**Tethered snake robot for pipe climbing**

**Who and why**
- Our research group studies how a limbless body moves. We need a modular snake robot that crosses the lab floor, wraps round a vertical pipe, climbs it and looks about from it.
- We build four a year, and we will take them apart often.

**What it must do**
- Climb a dry, smooth acrylic pipe, 100 mm outside diameter, at 30 mm/s.
- Work in ten-minute runs, including holding still on the pipe.
- Deliver 2.9 N m at a mid-body joint for short peaks, so that it can lift half of itself.
- Carry a colour camera with its own light at the front, 50 g in all.
- Climb any distance without winding up its tether.
- Stand a 100 N pull on the tether, along the body.

**Size and mass**
- Lying straight, it passes a 75 mm opening and fits a 1.2 m storage rack.
- 1.8 kg without the tether.

**What it connects to**
- Our 30 V, 20 A supply, behind an emergency stop that cuts everything. Climbing peaks stay within 223 W.
- One RS-485 pair for control and one pair for analogue video.
- An anchor above the pipe can hold a catch line.

**Surroundings**
- Indoors, dry, at room temperature.

**Making and repair**
- The maker is our own small machine shop, with one machinist and no budget for hardened production tools.
- A failed joint is exchanged in the lab with hand tools, within half a day.

**Cost**
- Aim: €6,000 a robot for bought parts and material.

---

**How a limbless body climbs**

The body can coil round the pipe and climb in two ways. It can inch, with one half gripping while the other reaches, or it can keep its coil and roll about its own spine, so that the helix screws itself upward. I size both with a 57.2 mm module and a crown 31.5 mm from the spine. The middle of a module then runs at least 50 + 31.5 = 81.5 mm from the pipe's axis, and each module covers at most 2 × atan(28.6 / 81.5) = 39°. Half of a sixteen-module body covers at most 310°, less than one turn, so inching has no secure grip. I choose rolling.

Rolling sets three conditions: pads on all sides, a tether joint that turns endlessly, and joints that keep moving. The gait takes the joints to 82°. The controller asks for a tenth more than they can reach, which makes the squeeze, so the travel is ±90°.

I want one and a quarter turns on the pipe while three joints at the head are free to look about. The coil also rises, so I count on about ten modules to a turn. Fifteen modules then leave 12 / 10 = 1.2 turns; sixteen leave 1.3. Twenty would be about 1.25 m long and miss the rack.

**One axis at a time**

A two-axis joint bends more evenly, but it needs a cross and two kinds of fork. One-axis modules, each a quarter turn on from the last, need one bracket and one servo back, repeated sixteen times. That suits one machinist.

**The drive: keep the gears, replace the brain**

A custom gearmotor in sixteen joints would take most of the €6,000. A standard 40 × 20 mm servo with mostly titanium gears brings motor, train, case and heat sink ready made. Its motor stalls at 13.6 mN m; through 262:1 at 95% a stage that is 0.0136 × 262 × 0.81 = 2.9 N m. Lifting half the body takes about 1.04 kg × 9.81 × 0.255 m = 2.6 N m. That is inside the peak but above the 1.2 N m continuous rating, so such a lift must be short.

The gait turns the fastest joint 34° for each 4.8 mm of climb, or 213°/s at 30 mm/s. With 480°/s unloaded, the drive has 480 × (1 − 1.2 / 2.9) = 281°/s left at rated torque. A slower gear ratio would spend that margin.

The stock electronics go. Three stacked boards under and beside the motor handle control, power and sensing, and a magnet under the output shaft gives the joint angle.

**A second arm for the joint**

The next joint's 2.9 N m tries to tilt the output shaft. The servo's own bearings are 13.3 mm apart and would each take 218 N, which is the static rating of a 6 × 10 × 3 mm bearing, before any gear load. A third such bearing in the servo back, 36.1 mm from the upper one, cuts this to 2.9 / 0.0361 = 80 N. So the bracket is a U with one arm on the horn and one on a pivot.

The bracket is milled from 6061-T6, with 2.4 mm arms and a 2.5 mm octagonal plate 50.8 mm across. Folded sheet would leave the alignment of the two arms to the bends. The servo back is milled from the same alloy: it holds the pivot bearing, the link threads and the controller board, and carries motor heat into the bracket behind it. A turned stainless 303 sleeve joins arm and bearing. Two flats in a slot stop it turning with its screw.

**Skin that grips**

At a friction of 0.6, a 2.07 kg body needs pad forces adding up to 20.3 / 0.6 = 34 N. Silicone pads crowned to 63 mm diameter stand on both arms of each bracket, so the quarter turns put pads on four sides. They are pressed in simple moulds, and strapped with cable ties that run inside the silicone, below the contact face. The pads on the pivot arms are bonded too. Those on the horn arms are held by two ties alone, and the horn, 2.5 mm deep in the pad's underside, keeps them from sliding.

**Power and wires through sixteen joints**

Sending 223 W along the body at the motors' 7.5 V would take 30 A, beyond the supply and any modest wire. I send 30 V and step it down in each module. Sixteen stalled drives then draw 16 × 1.1 = 17.6 A, within 20 A.

The harness carries two power wires, the RS-485 pair and the video pair. A connector at every joint would make it easier to part but would put all the current through sixteen more pairs of contacts. I keep it continuous, with a soldered ribbon tap in each module. A wire sheath leads it round the servo's nose, and a free loop of about 65 mm crosses the joint. The wire sheath and the side sheath are sintered in PA12 powder, which forms their hollows without supports or moulds.

**Head and tail**

The head is a turned aluminium cup with a screwed bezel and a laser-cut acrylic window. Inside are a 24 mm camera, a video balun and a board with six lamps.

At the tail, a bought six-way slip ring sits in a turned drum between the arms of a milled bracket. Slip rings should not carry pull, so the tether's braid is crimped to a turned hub on two 6801 bearings. A soft sleeve turns the ring's rotor.

**Building and repairing it**

Gears and bearings go into the servo case first, then the sensor board, heat sink, remaining boards and back. The servo is screwed to the bracket behind it. The harness is threaded through that bracket's window and pressed into its sheath, and the plug goes home. The next bracket slides over the horn and gets its pivot and horn screws. Pads and ties come last. With a joint straight, a ball-end key reaches the link screws.

**Check against the brief**

The model that follows doesn't yet have an eye for the catch line, nor the gaits that cross the floor, coil onto the pipe and steer the coil back round it. These and the work named below, above all the drop test of the catch line, hold up its release.

- **75 mm opening:** met. The pads measure 63 mm; the soft wire loops reach about 67 mm.
- **1.2 m rack:** met, at 1.02 m.
- **1.8 kg:** missed. I estimate 2.07 kg with the boards' parts; the milled pieces, the second arm and the pads cost weight. Reaching 1.8 kg means taking 17 g out of every module, and I see no cheap way to do it: is 2.07 kg acceptable to the group?
- **Mid-body 2.9 N m:** to be tested. The calculation gives 2.9 with no margin, and the upper output bearing then carries its static rating, 386 N × 7.5 / 13.3 = 218 N, from its gear alone; a stall of the next joint at the same moment takes it over. That calls for an upper bearing with a higher rating, or a limit in the controllers that keeps neighbouring joints from peaking together.
- **30 mm/s on the pipe, and crossing the floor:** to be tested. The climb depends on the pads reaching a friction of 0.6. The 34 N of pad force leaves out the hanging tether, whose weight must be added. The model has only the climbing gait; those for the floor and for coiling onto the pipe are still to be written.
- **Ten-minute runs:** to be tested. I expect the winding near 120 °C at 1.2 N m, and the controller eases the torque at 125 °C. Without brakes, holding still also heats the motors, and no roll relieves the hardest-loaded joint: its holding torque has to be worked out. Easing it loosens the grip, so the robot must come down before 125 °C.
- **Camera and light, 50 g:** met. Camera, balun and bare lamp board come to about 21 g, and the lamps and converter add a few grams.
- **No winding up:** missed with the present gait. The tail turns endlessly, so rolling doesn't twist the tether, but the sloping coil also creeps round the pipe and wraps the tether about it. A gait that steers the coil back has to be worked out and tested, and may cost speed.
- **100 N on the tether:** to be tested. The hub sees about 3 MPa; the crimp is the unproven link.
- **Supply, 223 W:** to be tested. The wiring and slip ring are rated 20 A, but sixteen stalled drives would take 17.6 × 30 = 528 W. The gait's peak has to be summed over the joints, and the controllers need a common limit of 223 W.
- **Control and video pairs:** met; both run the whole length.
- **Indoors and dry:** met; the joints have no seals, and a dry room needs none.
- **Joint exchange in half a day:** to be tested. A mid-body bracket comes off only after the harness is unthreaded from one end. The horn pad covers the horn screws, and a bonded one would miss the half day, because the silicone adhesive commonly takes about a day to cure. So the ties alone hold this pad, without adhesive, and only handwork is left to time if spare brackets and servos, their own bonds cured, lie ready; a climb has to show that the pad stays put.
- **€6,000:** not costed. Stock servos, one repeated module and the absence of hard tooling serve it; the parts list must be priced before release.

A hazard and an open point remain. The emergency stop releases the grip, so every climb needs the catch line, tied to an eye at the head. The eye must stand on a ring that turns freely round the housing, so that rolling doesn't wind up the line. Where this ring clears the pipe and the pads as the joints move has to be worked out. A calculation and a drop test must show that eye, line and joints hold the jerk of a caught fall. And at +90° the 4.3 mm harness passes a 5.7 mm gap in a tight bend; the gait stays below +79° only while the pipe resists, as the controller asks for up to 78 × 1.1 = 86°. It must stop the joint at +79°, and the harness's bending life needs a test.

design.py (build123d, millimetres) builds the pieces and their assembly, and ends with product, the parts list, where each made piece names the folder of its shop programs. Its other words: bodies: what moves as one, the first standing still; joins: how the copies of a body hold; joints: a tree, each at 0 in the pose drawn; couples: gears, screws, belts and cables; cables: drawn only; order: each copy with the way it comes from, and how far; show: about six seconds of the product at work; stands: false if it is held, hung or bolted down; mounted: what a wall, door or bench holds; yearly: how many are made in a year; spec: the ratings, loads, sizes and flows of such a product; drives: what moves each axis; tools: tool points with their payload. Part 1 of 2:

FILE: design.py
"""Tethered modular snake robot: sixteen servo modules, a camera head and a slip-ring tail, coiled round a pipe."""

import math

from build123d import *


# A module's frame has its origin on the joint: X runs along the spine to the head, Z along the joint to the horn.

# ---------------------------------------------------------------- the chain
PITCH = 57.2
HALF = 25.4
TRAVEL = 90
ANGLES = [67, -11, -70, 30, 64, -36, -64, 50, 50, -53, -45, 61, 40, -68, 9, 68]
FIRST_MODULE = Location((-40, -88.5, 106), (-14.5, -8, -58.5))
QUARTER_TURN = Rot(-90, 0, 0)
PIPE_D = 100
PIPE_WALL, PIPE_HEIGHT = 3, 450

# ---------------------------------------------------------------- servo case, standard size 40 x 20
REAR, NOSE, SIDE = -30, 10, 10
CASE_R = 1.5
CASE_WALL = 1.3
RIM, DECK, COVER_TOP, HUMP_TOP, TURRET_TOP = -15, 4, 15, 16.3, 18.2
CASE_SCREWS = [(x, y) for x in (7, -27) for y in (7.2, -7.2)]
POST = 2  # from a case screw to the flats of its post
FIN_PITCH, FIN_COUNT, FIN_FIRST = 1.3, 9, -13.6
SINK_TOP, SINK_FRONT = -1.5, NOSE - CASE_WALL
SINK_LEDGE = (1.8, 2)  # width and height of the ledge that takes the power board's heat
BOND = 0.2  # heat-conducting adhesive over the motor and on the ledge; it takes up the scatter of the board stack

# ---------------------------------------------------------------- gear train, 262 : 1
# module, pinion teeth, wheel teeth, and the wheel's lower and upper face
STAGES = [(0.25, 11, 54, 4.2, 5.2), (0.3, 11, 45, 6.7, 7.8), (0.4, 9, 33, 12.1, 14.1), (0.5, 9, 32, 8, 12)]
SHIFT, BACKLASH = 0.4, 0.04
CENTRES = [m * (pinion + wheel) / 2 for m, pinion, wheel, *_ in STAGES]
MIDDLE_PIN_X = -CENTRES[3]
REAR_PIN_X = MIDDLE_PIN_X - CENTRES[1]
MOTOR_X = MIDDLE_PIN_X - CENTRES[0]
MIDDLE_PIN_D, REAR_PIN_D, GEAR_PIN_TOP = 2, 1.5, 15.6
PIN_BUSH_D, PIN_BUSH_L, PIN_BOSS_D = 4.5, 1.5, 6
GEAR_FLOOR = 2.5
BRIDGE = (5.5, 6.6)
GEAR_ROOF = 14.2
MOTOR_D, MOTOR_BOSS_D, MOTOR_SHAFT_D = 17, 5, 1.5
MOTOR_TAGS = [(-2.3, 6), (-2.3, -6)]
MOTOR_PLAY, INSULATOR_T = 0.1, 0.3
SHAFT_D, SHOULDER_D, SPLINE_D, SPLINE_TEETH = 6, 6.6, 5.8, 24
OUTPUT_BEARING = (6, 10, 3)  # MR106ZZ
LOWER_BEARING_Z, UPPER_BEARING_Z, PLASTIC_GRIP = 1, 14.3, 0.03
MAGNET_D, MAGNET_H = 5.95, 2.5  # 6 d9: it slips into the lower bearing's bore
SHAFT_FOOT = LOWER_BEARING_Z + 0.8  # the shaft ends inside the lower bearing, whose ring centres the magnet

# ---------------------------------------------------------------- bracket
PLATE_FACE = PITCH + REAR
PLATE_T = 2.5
PLATE_BACK = PLATE_FACE - PLATE_T
ARM_T = 2.4
HORN_ARM, PIVOT_ARM = 22.9, -HALF  # outer faces
ARM_EDGE = 6.6
ROOT_R = 4
BEVEL_ANGLE, HORN_BEVEL, PIVOT_BEVEL = 30, 3.5, 4.5
PIVOT_TIP = [(-6.4, ARM_EDGE, 5), (-6.4, -3.8, 5), (17, -13.7)]
HORN_TIP = [(-1.5, ARM_EDGE, 0.8), (-1.5, -7.5, 1), (14, -17)]
FORK_PLAY = 0.05  # a side: the horn's hub and its two screws carry the torque as a couple
LINK_SPAN, LINK_OFFSET = 17, -9.7
LINK_HOLES = [(LINK_OFFSET, LINK_SPAN), (LINK_OFFSET, -LINK_SPAN)]
SPOT_FACE_D = 6
WINDOW = (0.5, 14, -19, -10.3)
WINDOW_R = 2.1
WINDOW_FLARE = 0.6  # on the side where the wires flex
KEY_W, KEY_DEPTH, KEY_PLAY, KEY_CUTTER_D = 5, 0.7, 0.04, 16  # the slot in the pivot arm for the sleeve's flats
# On the plate's outer face, in the next module's frame (y, z)
SHEATH_SCREW, SIDE_SCREW, SPARE_HOLE, SHEATH_PEG = (20, -3), (-18.9, 14.6), (-18.3, -2), (17.2, 16.3)
PEG_D, PEG_HOLE_D, PEG_L = 1.4, 1.7, 1.5

# ---------------------------------------------------------------- servo back
BACK_FACE, BACK_HEEL, HEEL_END = -22.5, -24, -13.2
EAR_END, EAR_R = -20, 4
CASE_PLAY = 0.1
HOOD_START, HOOD_SIDE, HOOD_TOP, HOOD_KNEE, HOOD_WALL = -14.5, 19, -11.6, 11.5, 1
HOOD_SLOPE, HOOD_EDGE = 30, 0.5
NECK_R = 1.5
TONGUE_W, TONGUE_TOP = 6.4, -12.5
LAMPS_X, LAMP_SLOT_W, LAMP_SLOT_Z = (0, -3, -6), 1.6, -16.6
LEDGE_W, SHALLOW_FLOOR, DEEP_FLOOR, DEEP_END = 0.7, -19.2, -21.2, -7
PIN_WELL = (9, 1.6)  # under the bus connector's pins and their suppressor: its length, and its reach past their middle
TAB_RELIEF = 0.5  # keeps the tracks under the board's tab off the metal
POCKET_R = 1.3
CASE_SCREW_SEAT, CASE_SCREW_BORE = -20.8, 4.3
PIVOT_BEARING = (6, 10, 3)  # MR106ZZ: it bears 218 N, and the next joint's stall torque puts 80 N on it
PIVOT_SEAT, PIVOT_LIP_D = -21.8, 9
GRIP, LEAD_IN = 0.01, 0.3  # interference of a bearing or pin in its seat, and the seat's chamfer
JOURNAL_GRIP = 0.005  # k5
SEAT_RELIEF = (10.2, 0.6)  # lets the reamer run out
SLEEVE_FLANGE_D, SLEEVE_FLANGE_T, SLEEVE_FLATS_L = 6.9, 0.6, 1

# ---------------------------------------------------------------- horn, pads and ties
HORN_T, HORN_HUB_D, HORN_HUB_Z, HORN_TIP_X, HORN_TIP_R = 2.5, 8.8, 18.6, 20, 2.9
HORN_FACE = HORN_ARM + HORN_T
HORN_HOLES = [9.5, 12.8, 16.1, 19.4]
HORN_SCREWS = HORN_HOLES[1::2]
PAD_R, PAD_EDGE = 31.5, 1.8
HORN_PAD = [(-5.2, -8, 3), (21, -9.5, 2.5), (21, 9.5, 2.5), (-5.2, 8, 3)]
HORN_PAD_Z = 24.9  # its underside where it stands out past the arm
PIVOT_PAD = [(3.8, 7, 2.5), (12, 11.5, 7), (26, 12.5, 3), (26, -9, 3), (12, -9, 7), (3.8, -6, 2.5)]
TIE_W, TIE_T, TIE_HEAD = 2.5, 0.9, 4
HORN_TIES, PIVOT_TIE = (8.5, 16.1), 18.4
HORN_TIE_Z, PIVOT_TIE_Z, TIE_PLAY = 27.5, 27, 0.1  # where the ties pass through the pads

# ---------------------------------------------------------------- sheaths
SHEATH_WALL, SHEATH_PLAY = 1.3, 0.2
SHEATH_IN = SIDE + SHEATH_PLAY
SHEATH_OUT, SHEATH_TOP, CHANNEL_FOOT, SHEATH_R = 19.5, 18.8, 3, 6
FACE_UNDER, FACE_END, FACE_SIDE, FACE_GAP_R = 16.5, -7, -16.5, 9.3
HOOK_Y, HOOK_Z, HOOK_DROP, HOOK_MOUTH = -1, 9, 3.5, 3.5
FLANGE_T, SKIRT_Z, SKIRT_END = 1.5, -3.5, -9
FACE_SCREW, LUG_SCREW = (-17.5, -13), (13.2, -1.2)
PILOT_D, PILOT_L, SMALL_CLEAR = 1.3, 4.2, 2
BULGE = (-25.5, 9.6, -19, 0.5)  # side sheath: from x, to x, out to y, down to z
BULGE_R = 7.5
GRIP_X, GRIP_RIB, GRIP_SLOT = -14, 2, 4.2  # two slotted ribs pinch the harness, one on each side of its splices
BUNDLE_OUT, BUNDLE_BEND, HOOK_MIDDLE = 13.85, 7.1, (0.75, HOOK_Z - HOOK_DROP / 2)
BUNDLE_TOP, BUNDLE_LOW = HOOK_MIDDLE[1] + BUNDLE_BEND, HOOK_MIDDLE[1] - BUNDLE_BEND

BOARD_T, BOARD_PLAY = 1, 0.2
CONTROLLER_Z, POWER_Z, SENSOR_Z = -17.5, -9, -3.6
SENSOR_SCREWS, SENSOR_HOLE, SENSOR_BOSS_D = [(2.3, -6), (-7.3, 0.9)], 1.8, 3.6
SOCKET_H, PIN_REACH = 4.4, 3
STACK_REAR = -9.6
TAB_START, TAB_SIDE = -9, 17.3
BUS_AT, BUS_PITCH = (-2.2, 14.3), 1.27
BUS_SOCKET = (22, 6, 5)
BUS_PLUG = (10.5, 4, 7)
POWER_PINS = [(-8.3 + 2 * k, 7) for k in range(5)]
SIGNAL_PINS = [(7.1, 1.27 * (k - 2)) for k in range(5)]
BUS_PINS = [(BUS_AT[0] + BUS_PITCH * (k - 2), BUS_AT[1] + BUS_PITCH * row) for k in range(5) for row in (-0.5, 0.5)]
FINE_HOLE, POWER_HOLE, MOTOR_HOLE = 0.65, 0.8, 1.1
RIBBON_W, RIBBON_T = 6.4, 0.6
SPLICE_Z = BUNDLE_TOP + RIBBON_T / 2

# ---------------------------------------------------------------- head; its z runs along the spine
HEAD_D, HEAD_BORE, HEAD_L, HEAD_FLOOR = 53, 48, 43, 4.5
HEAD_THREAD, HEAD_THREAD_L, HEAD_RELIEF = (52, 1), 6, (50.5, 2)  # M52 x 1
BEZEL_D, BEZEL_L, BEZEL_LIP, BEZEL_OPENING, BEZEL_EDGE, BEZEL_RELIEF_D = 56, 8.5, 1.5, 45, 0.8, 52.4
BEZEL_BREAK = 0.3  # on the opening's front edge
GLASS_D, GLASS_T, GLASS_PILOT = 50.5, 2, (50.95, 1)
POST_CIRCLE, POST_ANGLES, POST_L, POST_STUD = 19.5, (65, 185, 305), 25, 4
LAMP_BOARD_D, LAMP_BOARD_T, LENS_HOLE = 46, 1.6, 15
CAMERA_SIZE, CAMERA_SCREWS, LENS_D, LENS_L = (24, 24, 12), [(-9.5, -9.5), (9.5, 9.5)], 14, 12.5
LAMP_TERMINALS = [(16.5, 2.5 * (k - 1.5)) for k in range(4)]  # JST XH: 30 V, return, RS-485 pair
CAMERA_TERMINALS = [(2.5 * (k - 1.5), 16) for k in range(2)]  # JST XH: 12 V, return
BALUN_SIZE, CAMERA_BACK = (14, 10, 6), HEAD_FLOOR + POST_L - CAMERA_SIZE[2]  # the balun is glued to the camera's back

# ---------------------------------------------------------------- tail
TAIL_END, TAIL_ARM_T, TAIL_ARM_W, TAIL_ARM = -20, 4.9, 16, HALF
DRUM_D, DRUM_FRONT, DRUM_REAR = 44, 15, -19
DRUM_ROOM_D, DRUM_ROOM_L = 38, 14
DRUM_FLAT = TAIL_ARM - TAIL_ARM_T
DRUM_SCREWS_X, DRUM_SCREW_DEPTH = (-11, -3), 6
RING_D, RING_L, RING_REAR = 25, 22, -6.5  # six-way capsule slip ring without flange
RING_BORE, RING_SET_X = RING_D + 0.06, -3
ROTOR_D, ROTOR_L, COUPLING_L = 7.8, 7, 6
SWIVEL_BEARING = (12, 21, 5)  # two 6801 side by side
HUB_JOURNAL_L = 2 * SWIVEL_BEARING[2]
SWIVEL_LIP_D, SWIVEL_LIP = 19, 1
HUB_BORE, HUB_FLANGE_D, HUB_FLANGE_T, HUB_NOSE_D, HUB_OUT = 9, 14.4, 1, 11.8, 9
HUB_GROOVE_D, HUB_GROOVE_W, HUB_GROOVES = 11, 1.5, (-6.5, -3.5)
FERRULE_D, FERRULE_L, FERRULE_END = 13, 7, -8.5
TETHER_D = 10
BOOT_WALL, BOOT_L = 0.8, 4
PLUG_D, PLUG_L, PLUG_AT = 19, 42, (-118, 20)  # on the floor
TAIL_PAD = [(-13, -4.5, 3), (6, -10.5, 8), (22, -11.5, 4), (22, 11.5, 4), (6, 10.5, 8), (-13, 4.5, 3)]
DRUM_PAD_X = -4


# ================================================================ sketches
def outline(corners, plane=Plane.XY):
    """A flat face through corners (u, v) or (u, v, radius), facing along the plane's normal."""
    area = sum(a[0] * b[1] - a[1] * b[0] for a, b in zip(corners, corners[1:] + corners[:1]))
    with BuildSketch() as sketch:
        Polygon(*[c[:2] for c in (corners if area > 0 else corners[::-1])], align=None)
        for u, v, *radius in corners:
            if radius:
                fillet(sketch.vertices().sort_by_distance((u, v, 0))[0], radius[0])
    return plane * sketch.sketch


def rectangle(u0, u1, v0, v1, *radius):
    return [(u0, v0, *radius), (u1, v0, *radius), (u1, v1, *radius), (u0, v1, *radius)]


def circles(centres, diameter, plane=Plane.XY):
    with BuildSketch() as sketch:
        with Locations(*centres):
            Circle(diameter / 2)
    return plane * sketch.sketch


def level(z):
    """The plane (x, y) at z, facing +Z."""
    return Plane.XY.offset(z)


def across(x):
    """The plane (y, z) at x, facing +X."""
    return Plane.YZ.offset(x)


def flank(y):
    """The plane (x, z) at y, facing -Y."""
    return Plane.XZ.offset(-y)


def polar(radius, angle):
    return radius * math.cos(math.radians(angle)), radius * math.sin(math.radians(angle))


def on_plate(place):
    """A place (y, z) of the next module, in the frame of the bracket that carries it."""
    return place[1], -place[0]


OCTAGON = [polar(HALF / math.cos(math.pi / 8), 22.5 + 45 * k) for k in range(8)]
CASE_OUTLINE = rectangle(REAR, NOSE, -SIDE, SIDE, CASE_R)
CENTRE = [(0, 0)]


def case_room(inset, radius):
    """The servo's inside between its four screw posts, anticlockwise from the rear."""
    x0, x1, y = REAR + CASE_WALL + inset, NOSE - CASE_WALL - inset, SIDE - CASE_WALL - inset
    p0, p1, q = CASE_SCREWS[2][0] + POST + inset, CASE_SCREWS[0][0] - POST - inset, CASE_SCREWS[0][1] - POST - inset
    post = 1.8 + inset
    near = [(x0, -q, radius), (p0, -q, post), (p0, -y, radius), (p1, -y, radius), (p1, -q, post), (x1, -q, radius)]
    return near + [(u, -v, r) for u, v, r in near[::-1]]


def with_tab(room, start, side, radius):
    """The same outline, carried out through the +Y wall."""
    return room[:8] + [(room[8][0], side, radius), (start, side, radius), (start, room[8][1], 1)] + room[9:]


def toothed(module, teeth, shift, plane):
    """A spur gear's outline with 20 degree involute flanks and one tooth on +X."""
    pitch_r, pressure = module * teeth / 2, math.radians(20)
    base, root, tip = pitch_r * math.cos(pressure), pitch_r + module * (shift - 1.25), pitch_r + module * (shift + 0.95)
    thickness = module * (math.pi / 2 + 2 * shift * math.tan(pressure)) - BACKLASH / 2

    def half(radius):
        roll = math.acos(min(base / radius, 1))
        return math.degrees(thickness / 2 / pitch_r + math.tan(pressure) - pressure - math.tan(roll) + roll)

    radii = (root, (root + tip) / 2, tip)
    with BuildSketch() as sketch:
        with BuildLine():
            for k in range(teeth):
                at = 360 * k / teeth
                ThreePointArc(*[polar(r, at - half(r)) for r in radii])
                Line(polar(tip, at - half(tip)), polar(tip, at + half(tip)))
                ThreePointArc(*[polar(r, at + half(r)) for r in radii[::-1]])
                Line(polar(root, at + half(root)), polar(root, at + 360 / teeth - half(root)))
        make_face()
    return plane * sketch.sketch


def wheel(stage):
    module, _, teeth, low, high = STAGES[stage]
    return toothed(module, teeth, -SHIFT, level(low)), high - low


def pinion(stage, z):
    return toothed(*STAGES[stage][:2], SHIFT, level(z))


def spline(diameter):
    """Hitec output spline, 24 teeth."""
    return [polar(diameter / 2 - 0.3 * (k % 2), 180 * k / SPLINE_TEETH) for k in range(2 * SPLINE_TEETH)]


# ================================================================ aluminium of a module
def bevels(top):
    """A bracket's outside seen along Y."""
    slope = math.tan(math.radians(BEVEL_ANGLE))
    return [(-30, PIVOT_ARM), (PLATE_FACE - PIVOT_BEVEL, PIVOT_ARM), (PLATE_FACE, PIVOT_ARM + PIVOT_BEVEL * slope),
            (PLATE_FACE, top - HORN_BEVEL * slope), (PLATE_FACE - HORN_BEVEL, top), (-30, top)]


def arm_outline(tip):
    """An arm seen along Z, before the octagon trims its -Y edge."""
    return tip + [(tip[-1][0], -30), (PLATE_BACK, -30), (PLATE_BACK, ARM_EDGE)]


def fork():
    """The horn arm's slot for the hub, with a flared mouth."""
    half, mouth = HORN_HUB_D / 2 + FORK_PLAY, HORN_TIP[0][0] + LEAD_IN
    with BuildSketch() as sketch:
        Circle(half)
        side = [(0, half), (mouth, half), (mouth - 1, half + 1), (-10, half + 1)]
        add(outline(side + [(x, -y) for x, y in side[::-1]]))
    return sketch.sketch


def window(grow, x):
    y0, y1, z0, z1 = WINDOW
    return outline(rectangle(y0 - grow, y1 + grow, z0 - grow, z1 + grow, WINDOW_R + grow), across(x))


def plate_holes():
    """What every plate has for the module that it carries: link holes, wire window, sheath holes."""
    with BuildSketch() as sketch:
        add(circles(LINK_HOLES, 3.4))
        add(outline(rectangle(*WINDOW, WINDOW_R)))
        add(circles([on_plate(p) for p in (SHEATH_SCREW, SIDE_SCREW)], 1.6))
        add(circles([on_plate(p) for p in (SHEATH_PEG, SPARE_HOLE)], PEG_HOLE_D))
    return across(PLATE_FACE) * sketch.sketch


def key_slot():
    """The slot in the pivot arm's inner face, seen along Y: open at the tip, and run out by its cutter past the sleeve."""
    floor, end = PIVOT_ARM + ARM_T - KEY_DEPTH, PIVOT_BEARING[0] / 2
    with BuildSketch() as sketch:
        add(outline(rectangle(PIVOT_TIP[0][0], end, floor, floor + KEY_CUTTER_D)))
        add(circles([(end, floor + KEY_CUTTER_D / 2)], KEY_CUTTER_D))
    return flank(0) * sketch.sketch


def make_bracket():
    with BuildPart() as bracket:
        extrude(outline(rectangle(-30, 30, -30, 30), across(PLATE_BACK)), amount=PLATE_T)
        extrude(outline(arm_outline(PIVOT_TIP), level(PIVOT_ARM + ARM_T)), amount=-ARM_T - 1)
        extrude(outline(arm_outline(HORN_TIP), level(HORN_ARM - ARM_T)), amount=ARM_T + 1)
        roots = bracket.edges().filter_by_position(Axis.X, PLATE_BACK - 0.1, PLATE_BACK + 0.1)
        fillet([e for e in roots if -29 < e.center().Y < 29 and PIVOT_ARM < e.center().Z < HORN_ARM], ROOT_R)
        extrude(outline(OCTAGON, across(PLATE_FACE + 1)), amount=-40, mode=Mode.INTERSECT)
        extrude(outline(bevels(HORN_ARM), flank(30)), amount=60, mode=Mode.INTERSECT)
        extrude(fork(), amount=30, mode=Mode.SUBTRACT)
        extrude(circles([(x, 0) for x in HORN_SCREWS], 2), amount=30, mode=Mode.SUBTRACT)
        extrude(circles(CENTRE, 3.2), amount=-30, mode=Mode.SUBTRACT)
        extrude(plate_holes(), amount=-PLATE_T - ROOT_R, mode=Mode.SUBTRACT)
        extrude(circles(LINK_HOLES, SPOT_FACE_D, across(PLATE_BACK)), amount=-ROOT_R, mode=Mode.SUBTRACT)
        extrude(key_slot(), amount=KEY_W / 2, both=True, mode=Mode.SUBTRACT)
        loft([window(0, PLATE_BACK + WINDOW_FLARE), window(2 * WINDOW_FLARE, PLATE_BACK - WINDOW_FLARE)], ruled=True, mode=Mode.SUBTRACT)
    return bracket.part


def back_plan():
    """The servo back seen along Z, with both ears and the connector's hood."""
    ear = LINK_SPAN + EAR_R
    return [(REAR, -ear), (EAR_END, -ear), (EAR_END, -SIDE, NECK_R), (NOSE, -SIDE, CASE_R), (NOSE, HOOD_SIDE, 0.5),
            (HOOD_START, HOOD_SIDE, 0.5), (HOOD_START, SIDE, NECK_R), (EAR_END, SIDE, NECK_R), (EAR_END, ear), (REAR, ear)]


def ear_profile():
    """Both ears seen along X: each leans out from the heel to the boss round its link screw."""
    with BuildSketch() as sketch:
        with Locations((LINK_SPAN, LINK_OFFSET), (-LINK_SPAN, LINK_OFFSET)):
            Circle(EAR_R)
        run, rise = LINK_SPAN - SIDE, LINK_OFFSET - BACK_HEEL
        lean = math.degrees(math.atan2(rise, run) - math.asin(EAR_R / math.hypot(run, rise)))
        dy, dz = polar(EAR_R, lean - 90)
        side = [(SIDE, BACK_HEEL), (LINK_SPAN + dy, LINK_OFFSET + dz), (LINK_SPAN, LINK_OFFSET + EAR_R)]
        Polygon(*side, *[(-y, z) for y, z in side[::-1]], align=None)
    return sketch.sketch


def hood_room():
    return [(HOOD_START + HOOD_WALL, SIDE + CASE_PLAY), (NOSE - HOOD_WALL, SIDE + CASE_PLAY),
            (NOSE - HOOD_WALL, HOOD_SIDE - HOOD_WALL), (HOOD_START + HOOD_WALL, HOOD_SIDE - HOOD_WALL)]


def hood_plan():
    return [(HOOD_START, SIDE + CASE_PLAY), (NOSE, SIDE + CASE_PLAY)] + back_plan()[4:6]


def hood_mouth():
    rear, front, far, _ = hood_room()
    return [(rear[0], SIDE), (front[0], SIDE), (*far, POCKET_R), (rear[0], far[1], POCKET_R)]


def tongue_plan():
    """Fills the notch where the servo's own lead came out."""
    return rectangle(NOSE - CASE_WALL, NOSE, -TONGUE_W / 2, TONGUE_W / 2)


def board_pocket():
    """The controller board's room in the back, joined to the connector's room by the tab's way."""
    room, (rear, front, far, _) = case_room(0, POCKET_R), hood_room()
    tab = TAB_START - BOARD_PLAY
    return room[:8] + [(room[8][0], front[1]), (*front, POCKET_R), (*far, POCKET_R), (rear[0], far[1], POCKET_R),
                       (*rear, POCKET_R), (tab, rear[1]), (tab, room[8][1])] + room[9:]


def deep_pocket():
    room = case_room(LEDGE_W, POCKET_R)
    return rectangle(room[2][0] + 0.5, DEEP_END, room[2][1], -room[2][1], 2.1)


def shallow_pocket():
    return [c[:2] + (POCKET_R if c[2] == POCKET_R else 1.4,) for c in case_room(LEDGE_W, POCKET_R)]


def tab_pocket():
    rim = LEDGE_W - BOARD_PLAY
    return rectangle(TAB_START + rim, shallow_pocket()[8][0], 0, TAB_SIDE - rim, POCKET_R)


def pin_well():
    """A bay of the room under the board, out to the bus connector's pins."""
    (x, y), (length, reach) = BUS_AT, PIN_WELL
    return rectangle(x - length / 2, x + length / 2, 0, y + reach, POCKET_R)


def make_servo_back():
    ear_top, seat = LINK_OFFSET + EAR_R, PIVOT_SEAT
    with BuildPart() as back:
        extrude(outline(back_plan(), level(BACK_HEEL)), amount=RIM - BACK_HEEL)
        for side in (1, -1):
            extrude(outline(rectangle(REAR, EAR_END, side * (SIDE + CASE_PLAY), side * (LINK_SPAN + EAR_R)), level(RIM)), amount=ear_top - RIM)
        with BuildSketch(across(REAR)):
            Rectangle(60, 60)
            add(ear_profile(), mode=Mode.SUBTRACT)
        extrude(amount=EAR_END + NECK_R - REAR, mode=Mode.SUBTRACT)
        extrude(outline(hood_plan(), level(RIM)), amount=HOOD_TOP - RIM)
        extrude(outline(tongue_plan(), level(RIM)), amount=TONGUE_TOP - RIM)
        # the step and the slope that let the pivot arm swing by
        extrude(outline(rectangle(HEEL_END, NOSE, -SIDE, SIDE), level(BACK_FACE)), amount=-2, mode=Mode.SUBTRACT)
        extrude(outline(rectangle(HOOD_START - NECK_R, NOSE, SIDE, HOOD_SIDE), level(BACK_FACE)), amount=-2, mode=Mode.SUBTRACT)
        slope = math.tan(math.radians(HOOD_SLOPE))
        under_hood = [(HOOD_KNEE, BACK_FACE), (HOOD_SIDE, BACK_FACE + (HOOD_SIDE - HOOD_KNEE) * slope), (HOOD_SIDE, BACK_FACE)]
        extrude(outline(under_hood, across(NOSE)), amount=HOOD_START - NECK_R - NOSE, mode=Mode.SUBTRACT)
        edge = [(HOOD_SIDE - HOOD_EDGE, HOOD_TOP), (HOOD_SIDE, HOOD_TOP), (HOOD_SIDE, HOOD_TOP - HOOD_EDGE)]  # where the wires pass
        extrude(outline(edge, across(NOSE)), amount=HOOD_START - NOSE, mode=Mode.SUBTRACT)
        # rooms for the controller board, its parts and the connector
        extrude(outline(board_pocket(), level(CONTROLLER_Z)), amount=RIM - CONTROLLER_Z, mode=Mode.SUBTRACT)
        extrude(outline(hood_mouth(), level(RIM)), amount=HOOD_TOP - RIM, mode=Mode.SUBTRACT)
        for pocket, floor in ((shallow_pocket(), SHALLOW_FLOOR), (deep_pocket(), DEEP_FLOOR), (pin_well(), SHALLOW_FLOOR), (tab_pocket(), CONTROLLER_Z - TAB_RELIEF)):
            extrude(outline(pocket, level(floor)), amount=CONTROLLER_Z - floor, mode=Mode.SUBTRACT)
        for x in LAMPS_X:
            extrude(outline(rectangle(x - LAMP_SLOT_W / 2, x + LAMP_SLOT_W / 2, -SIDE, CASE_WALL - SIDE), level(LAMP_SLOT_Z)), amount=2, mode=Mode.SUBTRACT)
        # the pivot bearing's seat, the case screws and the link screws
        extrude(circles(CENTRE, PIVOT_BEARING[1] - GRIP, level(seat)), amount=SHALLOW_FLOOR - seat, mode=Mode.SUBTRACT)
        with Locations((0, 0, SHALLOW_FLOOR)):
            mouth = (PIVOT_BEARING[1] - GRIP) / 2
            Cone(mouth, mouth + LEAD_IN, LEAD_IN, align=(Align.CENTER, Align.CENTER, Align.MAX), mode=Mode.SUBTRACT)
        extrude(circles(CENTRE, SEAT_RELIEF[0], level(seat)), amount=SEAT_RELIEF[1], mode=Mode.SUBTRACT)
        extrude(circles(CENTRE, PIVOT_LIP_D, level(seat)), amount=-2, mode=Mode.SUBTRACT)
        extrude(circles(CASE_SCREWS, 2.2, level(RIM)), amount=BACK_HEEL - RIM, mode=Mode.SUBTRACT)
        extrude(circles(CASE_SCREWS, CASE_SCREW_BORE, level(CASE_SCREW_SEAT)), amount=-4, mode=Mode.SUBTRACT)
        extrude(circles([(y, LINK_OFFSET) for y in (LINK_SPAN, -LINK_SPAN)], 3, across(REAR)), amount=EAR_END - REAR, mode=Mode.SUBTRACT)
    return back.part


SLEEVE_END = PIVOT_ARM + ARM_T - KEY_DEPTH
SLEEVE_L = PIVOT_SEAT + PIVOT_BEARING[2] - SLEEVE_END
SLEEVE_FLATS = [rectangle(-4, 4, side * (KEY_W - KEY_PLAY) / 2, side * 4) for side in (1, -1)]


def make_pivot_sleeve():
    """Pressed into the back's bearing, which its flange keeps against the lip. Its two flats slide into the arm's slot, which centres it
    and keeps it from turning while the pivot screw draws the arm tight against its end at z = 0."""
    with BuildPart() as sleeve:
        extrude(circles(CENTRE, PIVOT_BEARING[0] + JOURNAL_GRIP), amount=SLEEVE_L)
        chamfer(sleeve.edges().sort_by(Axis.Z)[0], LEAD_IN)
        extrude(circles(CENTRE, SLEEVE_FLANGE_D, level(SLEEVE_L)), amount=SLEEVE_FLANGE_T)
        extrude(circles(CENTRE, 3), amount=SLEEVE_L + SLEEVE_FLANGE_T, mode=Mode.SUBTRACT)
        for side in SLEEVE_FLATS:
            extrude(outline(side), amount=SLEEVE_FLATS_L, mode=Mode.SUBTRACT)
    return sleeve.part


# ================================================================ sheaths
def channel(foot, inset, plane):
    """Across the wire channel: u runs outward from the servo, v is z. With an inset, the room inside."""
    return outline([(SHEATH_IN, foot + inset), (SHEATH_OUT - inset, foot + inset, 2.5 - inset),
                    (SHEATH_OUT - inset, SHEATH_TOP - inset, SHEATH_R - inset), (SHEATH_IN, SHEATH_TOP - inset)], plane)


def wire_way(inset):
    """Forward along the servo's side, round the corner, across the nose, and back in a hook."""
    corner = Axis((SHEATH_IN, SHEATH_IN, 0), (0, 0, -1))
    upper, lower = (Axis((0, HOOK_Y, z), (1, 0, 0)) for z in (HOOK_Z, HOOK_Z - HOOK_DROP))
    top = channel(HOOK_Z, inset, flank(HOOK_Y))
    side = top.rotate(upper, 90).translate((0, 0, -HOOK_DROP))
    with BuildPart() as way:
        extrude(channel(CHANNEL_FOOT, inset, across(REAR)), amount=SHEATH_IN - REAR)
        revolve(channel(HOOK_Z if inset else CHANNEL_FOOT, inset, across(SHEATH_IN)), corner, 90)
        extrude(top, amount=SHEATH_IN - HOOK_Y, dir=(0, 1, 0))
        revolve(top, upper, 90)
        extrude(side, amount=HOOK_DROP, dir=(0, 0, 1))
        revolve(side, lower, 90)
        extrude(side.rotate(lower, 90), amount=HOOK_MOUTH - HOOK_Y, dir=(0, 1, 0))
    return way.part


HOOK_END = 2 * HOOK_Z - HOOK_DROP - SHEATH_TOP
HOOK_SIDE = HOOK_Y - (SHEATH_TOP - HOOK_Z)


def grip_rib(foot, z, plane):
    """A wall across the channel, with a flared slot that the bundle is pressed into from the open side."""
    half, deep = GRIP_SLOT / 2, BUNDLE_OUT + GRIP_SLOT / 2 + 0.3
    side = [(SHEATH_IN, half + 0.6), (SHEATH_IN + 1, half), (deep, half, 0.8)]
    with BuildSketch() as sketch:
        add(channel(foot, SHEATH_WALL / 2, Plane.XY))
        add(outline([(u, z + v, *r) for u, v, *r in side] + [(u, z - v, *r) for u, v, *r in side[::-1]]), mode=Mode.SUBTRACT)
    return plane * sketch.sketch


def make_wire_sheath():
    with BuildPart() as sheath:
        add(wire_way(0))
        with BuildSketch(level(FACE_UNDER)):  # the face over the gear cover, cut round the output
            add(outline([(REAR, FACE_SIDE), (FACE_END, FACE_SIDE, 2), (FACE_END, 0), (SHEATH_IN, 0), (SHEATH_IN, SHEATH_IN), (REAR, SHEATH_IN)]))
            Circle(FACE_GAP_R, mode=Mode.SUBTRACT)
            add(outline(rectangle(0, SHEATH_IN, -1, FACE_GAP_R)), mode=Mode.SUBTRACT)
            add(outline(rectangle(REAR, BULGE[0], FACE_SIDE, -SHEATH_IN)), mode=Mode.SUBTRACT)
        extrude(amount=SHEATH_TOP - FACE_UNDER)
        foot = [(SHEATH_IN, LINK_OFFSET + EAR_R + 0.3), (22.7, LINK_OFFSET + EAR_R + 0.3), (22.7, 13), (SHEATH_OUT - 2, 13), (SHEATH_OUT - 2, CHANNEL_FOOT + 1), (SHEATH_IN, CHANNEL_FOOT + 1)]
        extrude(outline(foot, across(REAR)), amount=FLANGE_T)
        lip = [(REAR, 22.3), (REAR + FLANGE_T + 1, 22.3), (REAR + 1, 24.4), (REAR - 1.4, 24.4), (REAR - 1.4, 23.9), (REAR, 23.1)]
        extrude(outline(lip, level(foot[0][1])), amount=11 - foot[0][1])
        extrude(outline(rectangle(REAR, SKIRT_END, SKIRT_Z, CHANNEL_FOOT), flank(SHEATH_IN)), amount=-SHEATH_WALL)
        add(wire_way(SHEATH_WALL), mode=Mode.SUBTRACT)
        extrude(grip_rib(CHANNEL_FOOT, BUNDLE_TOP, across(GRIP_X)), amount=GRIP_RIB)
        extrude(grip_rib(HOOK_Z, BUNDLE_TOP, flank(HOOK_MOUTH)).mirror(level(HOOK_MIDDLE[1])), amount=GRIP_RIB, dir=(0, -1, 0))
        lug = rectangle(SHEATH_IN, LUG_SCREW[0] + 2.8, HOOK_END, LUG_SCREW[1] + 2, 0.8)
        extrude(outline(lug, flank(HOOK_SIDE)), amount=-PILOT_L)
        extrude(circles([LUG_SCREW], PILOT_D, flank(HOOK_SIDE)), amount=-PILOT_L, mode=Mode.SUBTRACT)
        ribbon = rectangle(BUS_AT[0] - RIBBON_W / 2 - 0.5, BUS_AT[0] + RIBBON_W / 2 + 0.5, SHEATH_IN, SHEATH_OUT - 1.9)
        extrude(outline(ribbon, level(CHANNEL_FOOT)), amount=SHEATH_WALL + 0.5, mode=Mode.SUBTRACT)
        extrude(circles([SHEATH_PEG], PEG_D, across(REAR)), amount=-PEG_L)
        extrude(circles([SHEATH_SCREW], SMALL_CLEAR, across(REAR)), amount=FLANGE_T, mode=Mode.SUBTRACT)
        extrude(circles([FACE_SCREW], SMALL_CLEAR, level(FACE_UNDER)), amount=3, mode=Mode.SUBTRACT)
        extrude(circles([FACE_SCREW], 3.6, level(SHEATH_TOP)), amount=-1, mode=Mode.SUBTRACT)
    return sheath.part


def bulge(inset):
    """The side sheath's hollow bumper; with an inset, the room inside."""
    start, end, out, low = BULGE
    section = [(-SHEATH_IN, low + inset), (out + inset, low + inset, 5 - inset), (out + inset, FACE_UNDER - inset, BULGE_R - inset), (-SHEATH_IN, FACE_UNDER - inset)]
    with BuildPart() as pocket:
        extrude(outline(section, across(start + inset)), amount=end - start - 2 * inset)
        for x, radius in ((0, 4.5), (-1, 1.6)):
            fillet(pocket.faces().sort_by(Axis.X)[x].edges().sort_by(Axis.Y)[:-1], radius - inset)
    return pocket.part


def make_side_sheath():
    with BuildPart() as sheath:
        add(bulge(0))
        extrude(outline(rectangle(REAR, BULGE[1], SKIRT_Z, FACE_UNDER), flank(-SHEATH_IN)), amount=SHEATH_WALL)
        tab = [(BULGE[1] - 3, SKIRT_Z), (LUG_SCREW[0] + 2.5, SKIRT_Z, 2), (LUG_SCREW[0] + 2.5, LUG_SCREW[1] + 2.3, 2), (BULGE[1] - 3, LUG_SCREW[1] + 2.3)]
        extrude(outline(tab, flank(HOOK_SIDE)), amount=SHEATH_WALL)
        foot = [(-SHEATH_IN, LINK_OFFSET + EAR_R + 0.3), (-22.4, LINK_OFFSET + EAR_R + 0.3, 1), (-22.4, 13.4, 1), (-14, 21.8, 1), (-SHEATH_IN, 21.8)]
        extrude(outline(foot, across(REAR)), amount=FLANGE_T)
        add(bulge(SHEATH_WALL), mode=Mode.SUBTRACT)
        extrude(circles([FACE_SCREW], 4.2, level(FACE_UNDER)), amount=-PILOT_L)
        extrude(circles([FACE_SCREW], PILOT_D, level(FACE_UNDER)), amount=-PILOT_L, mode=Mode.SUBTRACT)
        extrude(circles([LUG_SCREW], SMALL_CLEAR, flank(HOOK_SIDE)), amount=SHEATH_WALL, mode=Mode.SUBTRACT)
        extrude(circles([SIDE_SCREW], SMALL_CLEAR, across(REAR)), amount=FLANGE_T, mode=Mode.SUBTRACT)
        extrude(circles([SPARE_HOLE], PEG_HOLE_D, across(REAR)), amount=FLANGE_T, mode=Mode.SUBTRACT)
    return sheath.part


# ================================================================ pads and ties
def cushion(corners, foot):
    """A pad's body on the +Z side of the spine, crowned to the robot's diameter, with a soft edge."""
    with BuildPart() as pad:
        extrude(outline(corners, level(foot)), amount=PAD_R - foot + 1, taper=5)
        extrude(circles(CENTRE, 2 * PAD_R, across(-30)), amount=70, mode=Mode.INTERSECT)
        fillet(pad.faces().sort_by(Axis.Z)[-1].edges(), PAD_EDGE)
    return pad.part


def tie_tunnel(x, z):
    """A tie's way through a pad, seen along Y."""
    return outline(rectangle(x - (TIE_W + TIE_PLAY) / 2, x + (TIE_W + TIE_PLAY) / 2, z, z + TIE_T + TIE_PLAY), flank(0))


def tie_notches(x, z):
    """In both sides of a pad, from its foot up to the tunnel."""
    with BuildSketch() as sketch:
        for side in (1, -1):
            add(outline(rectangle(x - (TIE_W + TIE_PLAY) / 2, x + (TIE_W + TIE_PLAY) / 2, side * ARM_EDGE, side * HALF)))
    return level(z) * sketch.sketch


def horn_outline(grow, plane):
    with BuildSketch() as sketch:
        Circle(HORN_HUB_D / 2 + grow)
        with Locations((HORN_TIP_X, 0)):
            Circle(HORN_TIP_R + grow)
        lean = math.degrees(math.asin((HORN_HUB_D / 2 - HORN_TIP_R) / HORN_TIP_X))
        (a, b), (c, d) = polar(HORN_HUB_D / 2 + grow, 90 - lean), polar(HORN_TIP_R + grow, 90 - lean)
        Polygon((a, -b), (HORN_TIP_X + c, -d), (HORN_TIP_X + c, d), (a, b), align=None)
    return plane * sketch.sketch


def make_horn_pad():
    """Stands on the arm on both sides of the horn. Two ties pass through it and strap it down."""
    beyond_arm = [(-HALF, -HALF), (0, -HALF), (0, ARM_EDGE), (HALF, ARM_EDGE), (HALF, HALF), (-HALF, HALF)]
    with BuildPart() as pad:
        add(cushion(HORN_PAD, HORN_ARM))
        extrude(outline(beyond_arm, level(HORN_ARM)), amount=HORN_PAD_Z - HORN_ARM, mode=Mode.SUBTRACT)
        extrude(horn_outline(0.05, level(HORN_ARM)), amount=HORN_T, mode=Mode.SUBTRACT)
        extrude(circles(CENTRE, 6, level(HORN_FACE)), amount=1.8, mode=Mode.SUBTRACT)
        extrude(circles([(x, 0) for x in HORN_SCREWS], 4.2, level(HORN_FACE)), amount=1.7, mode=Mode.SUBTRACT)
        for x in HORN_TIES:
            extrude(tie_tunnel(x, HORN_TIE_Z), amount=HALF, both=True, mode=Mode.SUBTRACT)
            extrude(tie_notches(x, HORN_TIE_Z), amount=HORN_ARM - HORN_TIE_Z, mode=Mode.SUBTRACT)
    return pad.part


def make_pivot_pad():
    """Built on the +Z side, and turned over onto the pivot arm. A tie passes through it and straps it down."""
    with BuildPart() as pad:
        add(cushion(PIVOT_PAD, HALF))
        extrude(tie_tunnel(PIVOT_TIE, PIVOT_TIE_Z), amount=HALF, both=True, mode=Mode.SUBTRACT)
        extrude(tie_notches(PIVOT_TIE, PIVOT_TIE_Z), amount=HALF - PIVOT_TIE_Z, mode=Mode.SUBTRACT)
    return pad.part


def tie(path, head):
    """A cable tie as drawn tight round a section, its tail cut off."""
    with BuildPart() as band:
        with BuildSketch(Plane.YZ):
            add(outline(path))
            offset(amount=TIE_T)
            add(outline(path), mode=Mode.SUBTRACT)
        extrude(amount=TIE_W / 2, both=True)
        extrude(outline(rectangle(*head, 0.8), Plane.YZ), amount=TIE_HEAD / 2, both=True)
    return band.part


def make_horn_tie():
    inner, slant = HORN_ARM - ARM_T, HALF * math.sqrt(2)
    path = [(ARM_EDGE, inner), (ARM_EDGE, HORN_TIE_Z), (-ARM_EDGE, HORN_TIE_Z), (HORN_ARM - slant, HORN_ARM), (inner - slant, inner)]
    return tie(path, (ARM_EDGE + 0.3, ARM_EDGE + TIE_HEAD, inner - 0.3, HORN_PAD_Z - 0.2))


def make_pivot_tie():
    inner, slant = HALF - ARM_T, HALF * math.sqrt(2)
    path = [(-ARM_EDGE, inner), (slant - inner, inner), (slant - HALF, HALF), (ARM_EDGE, PIVOT_TIE_Z), (-ARM_EDGE, PIVOT_TIE_Z)]
    return tie(path, (-ARM_EDGE - TIE_HEAD, -ARM_EDGE - 0.3, inner - 1.4, HALF - 0.1))


def make_tail_pad():
    with BuildPart() as pad:
        add(cushion(TAIL_PAD, TAIL_ARM))
    return pad.part


def make_drum_pad():
    """Stands on the drum's third flat, and is as high as the pads on the arms."""
    with BuildPart() as pad:
        add(cushion(TAIL_PAD, DRUM_FLAT))
    return pad.part


# ================================================================ what is kept of the servo
def make_heat_sink():
    """The finned aluminium walls round the motor and the boards. The case screws clamp it between the middle case and the servo back."""
    room, (ledge_w, ledge_h) = case_room(0, POCKET_R), SINK_LEDGE
    rear, wall = STACK_REAR - BOARD_PLAY, SIDE - CASE_WALL
    with BuildPart() as sink:
        extrude(outline(CASE_OUTLINE, level(RIM)), amount=SINK_TOP - RIM)
        extrude(outline(rectangle(SINK_FRONT, NOSE, -SIDE, SIDE), level(RIM)), amount=SINK_TOP - RIM, mode=Mode.SUBTRACT)
        extrude(outline([(rear, -wall)] + room[3:9] + [(rear, wall)], level(RIM)), amount=SINK_TOP - RIM, mode=Mode.SUBTRACT)
        extrude(circles([(MOTOR_X, 0)], MOTOR_D + MOTOR_PLAY, level(RIM)), amount=SINK_TOP - RIM, mode=Mode.SUBTRACT)
        extrude(outline(rectangle(MOTOR_X, rear, -4, 4), level(RIM)), amount=SINK_TOP - RIM, mode=Mode.SUBTRACT)
        extrude(outline(rectangle(rear, room[3][0], -wall, ledge_w - wall), level(POWER_Z + BOARD_T + BOND)), amount=ledge_h)
        for k in range(FIN_COUNT):
            groove = rectangle(REAR + 2, NOSE - 2, FIN_FIRST + k * FIN_PITCH, FIN_FIRST + (k + 0.5) * FIN_PITCH)
            extrude(outline(groove, flank(SIDE)), amount=0.6, mode=Mode.SUBTRACT)
            extrude(outline(groove, flank(-SIDE)), amount=-0.6, mode=Mode.SUBTRACT)
        extrude(circles(CASE_SCREWS, 2.2, level(RIM)), amount=SINK_TOP - RIM, mode=Mode.SUBTRACT)
    return sink.part


def make_middle_case():
    seat, bridge_front = OUTPUT_BEARING[1] - PLASTIC_GRIP, REAR_PIN_X + 1.35
    with BuildPart() as case:
        extrude(outline(CASE_OUTLINE, level(RIM)), amount=DECK - RIM)
        extrude(outline(case_room(0, POCKET_R), level(RIM)), amount=GEAR_FLOOR - RIM, mode=Mode.SUBTRACT)
        extrude(outline(rectangle(REAR, SINK_FRONT, -SIDE, SIDE), level(RIM)), amount=SINK_TOP - RIM, mode=Mode.SUBTRACT)
        notch = rectangle(NOSE - CASE_WALL - 1, NOSE, -TONGUE_W / 2 - CASE_PLAY, TONGUE_W / 2 + CASE_PLAY)
        extrude(outline(notch, level(RIM)), amount=TONGUE_TOP + CASE_PLAY - RIM, mode=Mode.SUBTRACT)
        # the two bosses that held the potentiometer carry the sensor board
        extrude(circles(SENSOR_SCREWS, SENSOR_BOSS_D, level(GEAR_FLOOR)), amount=SENSOR_Z + BOARD_T - GEAR_FLOOR)
        extrude(circles(CENTRE, seat + 2, level(GEAR_FLOOR)), amount=LOWER_BEARING_Z - 0.7 - GEAR_FLOOR)
        extrude(circles(SENSOR_SCREWS, PILOT_D, level(SENSOR_Z + BOARD_T)), amount=PILOT_L + 0.5, mode=Mode.SUBTRACT)
        extrude(circles(CENTRE, seat, level(LOWER_BEARING_Z)), amount=DECK - LOWER_BEARING_Z, mode=Mode.SUBTRACT)
        extrude(circles(CENTRE, seat - 1.4), amount=DECK, mode=Mode.SUBTRACT)
        # the bridge over the motor's pinion carries the rear pin
        extrude(outline(rectangle(MOTOR_X - 6, MOTOR_X - 2.8, -3, 3), level(DECK)), amount=BRIDGE[0] - DECK)
        extrude(outline(rectangle(MOTOR_X - 6, bridge_front, -3, 3), level(BRIDGE[0])), amount=BRIDGE[1] - BRIDGE[0])
        extrude(circles([(REAR_PIN_X, 0)], REAR_PIN_D - GRIP, level(BRIDGE[1])), amount=BRIDGE[0] - BRIDGE[1], mode=Mode.SUBTRACT)
        extrude(circles([(MIDDLE_PIN_X, 0)], PIN_BUSH_D, level(DECK)), amount=0.1)
        extrude(circles([(MIDDLE_PIN_X, 0)], MIDDLE_PIN_D - GRIP, level(GEAR_FLOOR + 0.1)), amount=2, mode=Mode.SUBTRACT)
        extrude(circles([(MOTOR_X, 0)], MOTOR_BOSS_D + 0.04, level(GEAR_FLOOR)), amount=DECK - GEAR_FLOOR, mode=Mode.SUBTRACT)
        extrude(circles(CASE_SCREWS, 2.2, level(SINK_TOP)), amount=DECK - SINK_TOP, mode=Mode.SUBTRACT)
    return case.part


def make_gear_cover():
    seat = OUTPUT_BEARING[1] - PLASTIC_GRIP
    with BuildPart() as cover:
        extrude(outline(CASE_OUTLINE, level(DECK)), amount=COVER_TOP - DECK)
        chamfer(cover.faces().sort_by(Axis.Z)[-1].edges(), 0.6)
        extrude(outline(rectangle(-24, -8.5, -8, 8, 1), level(COVER_TOP)), amount=HUMP_TOP - COVER_TOP)
        extrude(circles([(MIDDLE_PIN_X, 0)], PIN_BOSS_D, level(COVER_TOP)), amount=HUMP_TOP - COVER_TOP)
        extrude(circles(CENTRE, 15.6, level(COVER_TOP)), amount=1.6)
        extrude(circles(CENTRE, 12.4, level(COVER_TOP)), amount=TURRET_TOP - COVER_TOP)
        with BuildSketch(level(DECK)):
            Circle(8.45)
            with Locations((REAR_PIN_X / 2, 0)):
                Rectangle(-REAR_PIN_X, 15.4)
            with Locations((REAR_PIN_X, 0)):
                Circle(7.7)
        extrude(amount=GEAR_ROOF - DECK, mode=Mode.SUBTRACT)
        extrude(circles(CENTRE, seat, level(GEAR_ROOF)), amount=UPPER_BEARING_Z + OUTPUT_BEARING[2] - GEAR_ROOF, mode=Mode.SUBTRACT)
        extrude(circles(CENTRE, seat - 1.4, level(GEAR_ROOF)), amount=5, mode=Mode.SUBTRACT)
        extrude(circles([(MIDDLE_PIN_X, 0)], PIN_BUSH_D - PLASTIC_GRIP, level(GEAR_ROOF)), amount=PIN_BUSH_L, mode=Mode.SUBTRACT)
        extrude(circles([(REAR_PIN_X, 0)], REAR_PIN_D + 0.02, level(GEAR_ROOF)), amount=GEAR_PIN_TOP + 0.1 - GEAR_ROOF, mode=Mode.SUBTRACT)
        extrude(circles(CASE_SCREWS, 2, level(DECK)), amount=7, mode=Mode.SUBTRACT)
    return cover.part


def make_pin_bush():
    return ring(MIDDLE_PIN_D + 0.02, PIN_BUSH_D, PIN_BUSH_L)


MOTOR_FOOT, MOTOR_TOP = CONTROLLER_Z + BOARD_T + INSULATOR_T, GEAR_FLOOR - BOND


def make_motor_insulator():
    """Keeps the motor's can off the controller board's copper."""
    with BuildPart() as disc:
        extrude(circles(CENTRE, MOTOR_D), amount=INSULATOR_T)
        extrude(circles(MOTOR_TAGS, MOTOR_HOLE), amount=INSULATOR_T, mode=Mode.SUBTRACT)
    return disc.part


def make_motor():
    foot = MOTOR_FOOT
    with BuildPart() as motor:
        extrude(circles(CENTRE, MOTOR_D, level(foot)), amount=MOTOR_TOP - foot)
        chamfer(motor.edges().filter_by(GeomType.CIRCLE), 0.5)
        extrude(circles(CENTRE, MOTOR_BOSS_D, level(MOTOR_TOP)), amount=1.2)
        extrude(circles(MOTOR_TAGS, MOTOR_HOLE - 0.2, level(foot)), amount=-2)
        extrude(circles(CENTRE, MOTOR_SHAFT_D + 0.04, level(foot + 2)), amount=25, mode=Mode.SUBTRACT)
    return motor.part


def make_rotor():
    with BuildPart() as rotor:
        extrude(circles(CENTRE, MOTOR_SHAFT_D, level(MOTOR_FOOT + 2.1)), amount=DECK - MOTOR_FOOT - 2.1)
        extrude(pinion(0, GEAR_FLOOR + 1.1), amount=BRIDGE[0] - 0.2 - GEAR_FLOOR - 1.1)
    return rotor.part


def compound_gear(stage, pinion_from, pinion_to, pin):
    """A wheel of one stage with the next stage's pinion, bored to run on its pin."""
    with BuildPart() as gear:
        extrude(*wheel(stage))
        extrude(pinion(stage + 1, pinion_from), amount=pinion_to - pinion_from)
        extrude(circles(CENTRE, pin + 0.04), amount=GEAR_ROOF, mode=Mode.SUBTRACT)
    return gear.part

def make_first_gear():
    return compound_gear(0, STAGES[0][4], STAGES[1][4] + 0.1, MIDDLE_PIN_D)


def make_second_gear():
    return compound_gear(1, STAGES[1][4], STAGES[2][4], REAR_PIN_D)


def make_third_gear():
    return compound_gear(2, STAGES[3][3], STAGES[2][3], MIDDLE_PIN_D)


def make_output_gear():
    top = UPPER_BEARING_Z + OUTPUT_BEARING[2]
    with BuildPart() as gear:
        extrude(*wheel(3))
        extrude(circles(CENTRE, SHAFT_D + JOURNAL_GRIP, level(SHAFT_FOOT)), amount=top - SHAFT_FOOT)
        extrude(circles(CENTRE, SHOULDER_D, level(DECK)), amount=UPPER_BEARING_Z - DECK)
        extrude(outline(spline(SPLINE_D), level(top)), amount=HORN_ARM - top)
        extrude(circles(CENTRE, 3, level(HORN_ARM)), amount=-6, mode=Mode.SUBTRACT)
    return gear.part


def make_horn():
    with BuildPart() as horn:
        extrude(horn_outline(0, level(HORN_ARM)), amount=HORN_T)
        extrude(circles(CENTRE, HORN_HUB_D, level(HORN_HUB_Z)), amount=HORN_ARM - HORN_HUB_Z)
        extrude(outline(spline(SPLINE_D + 0.04), level(HORN_HUB_Z)), amount=HORN_ARM - HORN_HUB_Z, mode=Mode.SUBTRACT)
        extrude(circles(CENTRE, 3.2, level(HORN_ARM)), amount=HORN_T, mode=Mode.SUBTRACT)
        extrude(circles([(x, 0) for x in HORN_HOLES], 2.1, level(HORN_ARM)), amount=HORN_T, mode=Mode.SUBTRACT)
    return horn.part


# ================================================================ standard parts
def ring(bore, outside, length):
    with BuildPart() as part:
        extrude(circles(CENTRE, outside), amount=length)
        extrude(circles(CENTRE, bore), amount=length, mode=Mode.SUBTRACT)
    return part.part


def make_inner_ring(bore, outside, width):
    return ring(bore, bore + 0.32 * (outside - bore), width)


def make_outer_ring(bore, outside, width):
    return ring(bore + 0.32 * (outside - bore) + 0.1, outside, width)


def make_pin(diameter, length):
    with BuildPart() as pin:
        extrude(circles(CENTRE, diameter), amount=length)
        chamfer(pin.edges().filter_by(GeomType.CIRCLE), 0.15)
    return pin.part


def make_screw(thread, length, head_d, head_h, drive="cross"):
    """A pan, button or truss head; the shank points to -z."""
    with BuildPart() as screw:
        with BuildSketch(Plane.XZ):
            with BuildLine():
                Polyline((head_d / 4, head_h), (0, head_h), (0, -length), (0.38 * thread, -length), (thread / 2, 0.12 * thread - length), (thread / 2, 0), (head_d / 2, 0), (head_d / 2, head_h / 3))
                RadiusArc((head_d / 2, head_h / 3), (head_d / 4, head_h), -head_d / 2.5)
            make_face()
        revolve(axis=Axis.Z)
        with BuildSketch(level(head_h)):
            if drive == "hex":
                RegularPolygon(thread / 3, 6, major_radius=False)
            elif drive == "slot":
                Rectangle(head_d, 0.8)
            else:
                Rectangle(0.48 * head_d, 0.5)
                Rectangle(0.5, 0.48 * head_d)
        extrude(amount=-0.55 * head_h, mode=Mode.SUBTRACT)
    return screw.part


# ================================================================ boards and connectors
def controller_outline():
    return with_tab(case_room(BOARD_PLAY, POCKET_R - BOARD_PLAY), TAB_START, TAB_SIDE, 1)


def sensor_outline():
    front = case_room(BOARD_PLAY, POCKET_R - BOARD_PLAY)[3:9]
    return [(STACK_REAR, front[0][1], 1)] + front + [(STACK_REAR, front[-1][1], 1)]


def power_outline():
    rear, front = sensor_outline()[:2]
    return rectangle(rear[0], front[0], rear[1], -rear[1], 1)


def bare_board(corners, *holes):
    with BuildPart() as board:
        extrude(outline(corners), amount=BOARD_T)
        for centres, diameter in holes:
            extrude(circles(centres, diameter), amount=BOARD_T, mode=Mode.SUBTRACT)
    return board.part


MOTOR_PINS = [(MOTOR_X + x, y) for x, y in MOTOR_TAGS]


def make_controller_board():
    return bare_board(controller_outline(), (BUS_PINS + SIGNAL_PINS, FINE_HOLE), (POWER_PINS, POWER_HOLE), (MOTOR_PINS, MOTOR_HOLE))


def make_power_board():
    return bare_board(power_outline(), (POWER_PINS, POWER_HOLE))


def make_sensor_board():
    return bare_board(sensor_outline(), (SIGNAL_PINS, FINE_HOLE), (SENSOR_SCREWS, SENSOR_HOLE))


def strip(pins, width, z):
    """A connector's body round its row of pins."""
    xs, ys = zip(*pins)
    return outline(rectangle(min(xs) - width / 2, max(xs) + width / 2, min(ys) - width / 2, max(ys) + width / 2), level(z))


def stacker(pins, hole, width, top, reach):
    """A stacking header on the controller board; its pins reach past the top of its body."""
    foot = CONTROLLER_Z + BOARD_T
    with BuildPart() as connector:
        extrude(strip(pins, width, foot), amount=top - foot)
        extrude(circles(pins, hole - 0.15, level(CONTROLLER_Z - 0.4)), amount=top + reach + 0.4 - CONTROLLER_Z)
    return connector.part


def make_power_stacker():
    """Soldered into both boards."""
    return stacker(POWER_PINS, POWER_HOLE, 2, POWER_Z, BOARD_T + 0.8)


def make_signal_stacker():
    """Plugs into the sensor board's socket, and stops short of it, so that the stack doesn't press on that board."""
    return stacker(SIGNAL_PINS, FINE_HOLE, 1.8, SENSOR_Z - SOCKET_H - 0.5, PIN_REACH + 0.5)


def make_signal_socket():
    with BuildPart() as socket:
        extrude(strip(SIGNAL_PINS, 1.8, SENSOR_Z), amount=-SOCKET_H)
        extrude(circles(SIGNAL_PINS, FINE_HOLE - 0.15, level(SENSOR_Z)), amount=BOARD_T + 0.8)
        extrude(circles(SIGNAL_PINS, FINE_HOLE - 0.15, level(SENSOR_Z - SOCKET_H)), amount=PIN_REACH + 0.5, mode=Mode.SUBTRACT)
    return socket.part


BUS_FOOT = CONTROLLER_Z + BOARD_T
PLUG_FOOT = BUS_FOOT + 1.5


def bus_block(length, width, z):
    (x, y) = BUS_AT
    return outline(rectangle(x - length / 2, x + length / 2, y - width / 2, y + width / 2), level(z))


def make_bus_socket():
    """Shrouded 2 x 5 header at 1.27 mm, with a latch at each end."""
    length, width, height = BUS_SOCKET
    with BuildPart() as socket:
        extrude(bus_block(length, width, BUS_FOOT), amount=height)
        chamfer(socket.edges().filter_by(Axis.Z), 0.6)
        extrude(bus_block(BUS_PLUG[0] + 0.1, BUS_PLUG[1] + 0.1, PLUG_FOOT), amount=height, mode=Mode.SUBTRACT)
        extrude(circles(BUS_PINS, FINE_HOLE - 0.15, level(BUS_FOOT)), amount=-BOARD_T - 0.8)
        for end in (1, -1):
            near, top, catch = BUS_PLUG[0] / 2 + 0.05, BUS_FOOT + height, PLUG_FOOT + BUS_PLUG[2] + 0.05
            latch = [(near, top), (near + 1, top), (near + 1, catch - 0.6), (near + 4, catch), (near + 4, catch + 1.5), (near + 0.3, catch + 1.5), (near - 0.45, catch + 0.3), (near - 0.45, catch), (near, catch)]
            extrude(outline([(BUS_AT[0] + end * x, z) for x, z in latch], flank(BUS_AT[1])), amount=BUS_PLUG[1] / 2, both=True)
    return socket.part


def make_ribbon():
    """The ten-way tap from the plug up into the sheath's channel, where its end lies in the harness and is soldered to it."""
    near, far, low = BUS_AT[1] - BUS_PLUG[1] / 2, BUS_AT[1] + BUS_PLUG[1] / 2 + 0.3, PLUG_FOOT + BUS_PLUG[2] - 2
    section = [(near, low), (far + RIBBON_T, low, 0.25 + RIBBON_T), (far + RIBBON_T, SPLICE_Z, 1.5 + RIBBON_T), (near, SPLICE_Z),
               (near, SPLICE_Z - RIBBON_T), (far, SPLICE_Z - RIBBON_T, 1.5), (far, low + RIBBON_T, 0.25), (near, low + RIBBON_T)]
    with BuildPart() as ribbon:
        extrude(outline(section, across(BUS_AT[0])), amount=RIBBON_W / 2, both=True)
    return ribbon.part


def make_bus_plug():
    with BuildPart() as plug:
        extrude(bus_block(*BUS_PLUG[:2], PLUG_FOOT), amount=BUS_PLUG[2])
        add(make_ribbon(), mode=Mode.SUBTRACT)
    return plug.part


# ================================================================ head
HEAD_LINK_HOLES = [(y, LINK_OFFSET) for y in (LINK_SPAN, -LINK_SPAN)]
HEAD_WINDOW = rectangle(-WINDOW[3], -WINDOW[2], WINDOW[0], WINDOW[1], WINDOW_R)
POSTS = [polar(POST_CIRCLE, a) for a in POST_ANGLES]
LAMP_BOARD_Z = HEAD_FLOOR + POST_L
BEZEL_THREAD_END = -BEZEL_LIP - GLASS_PILOT[1] - HEAD_RELIEF[1]
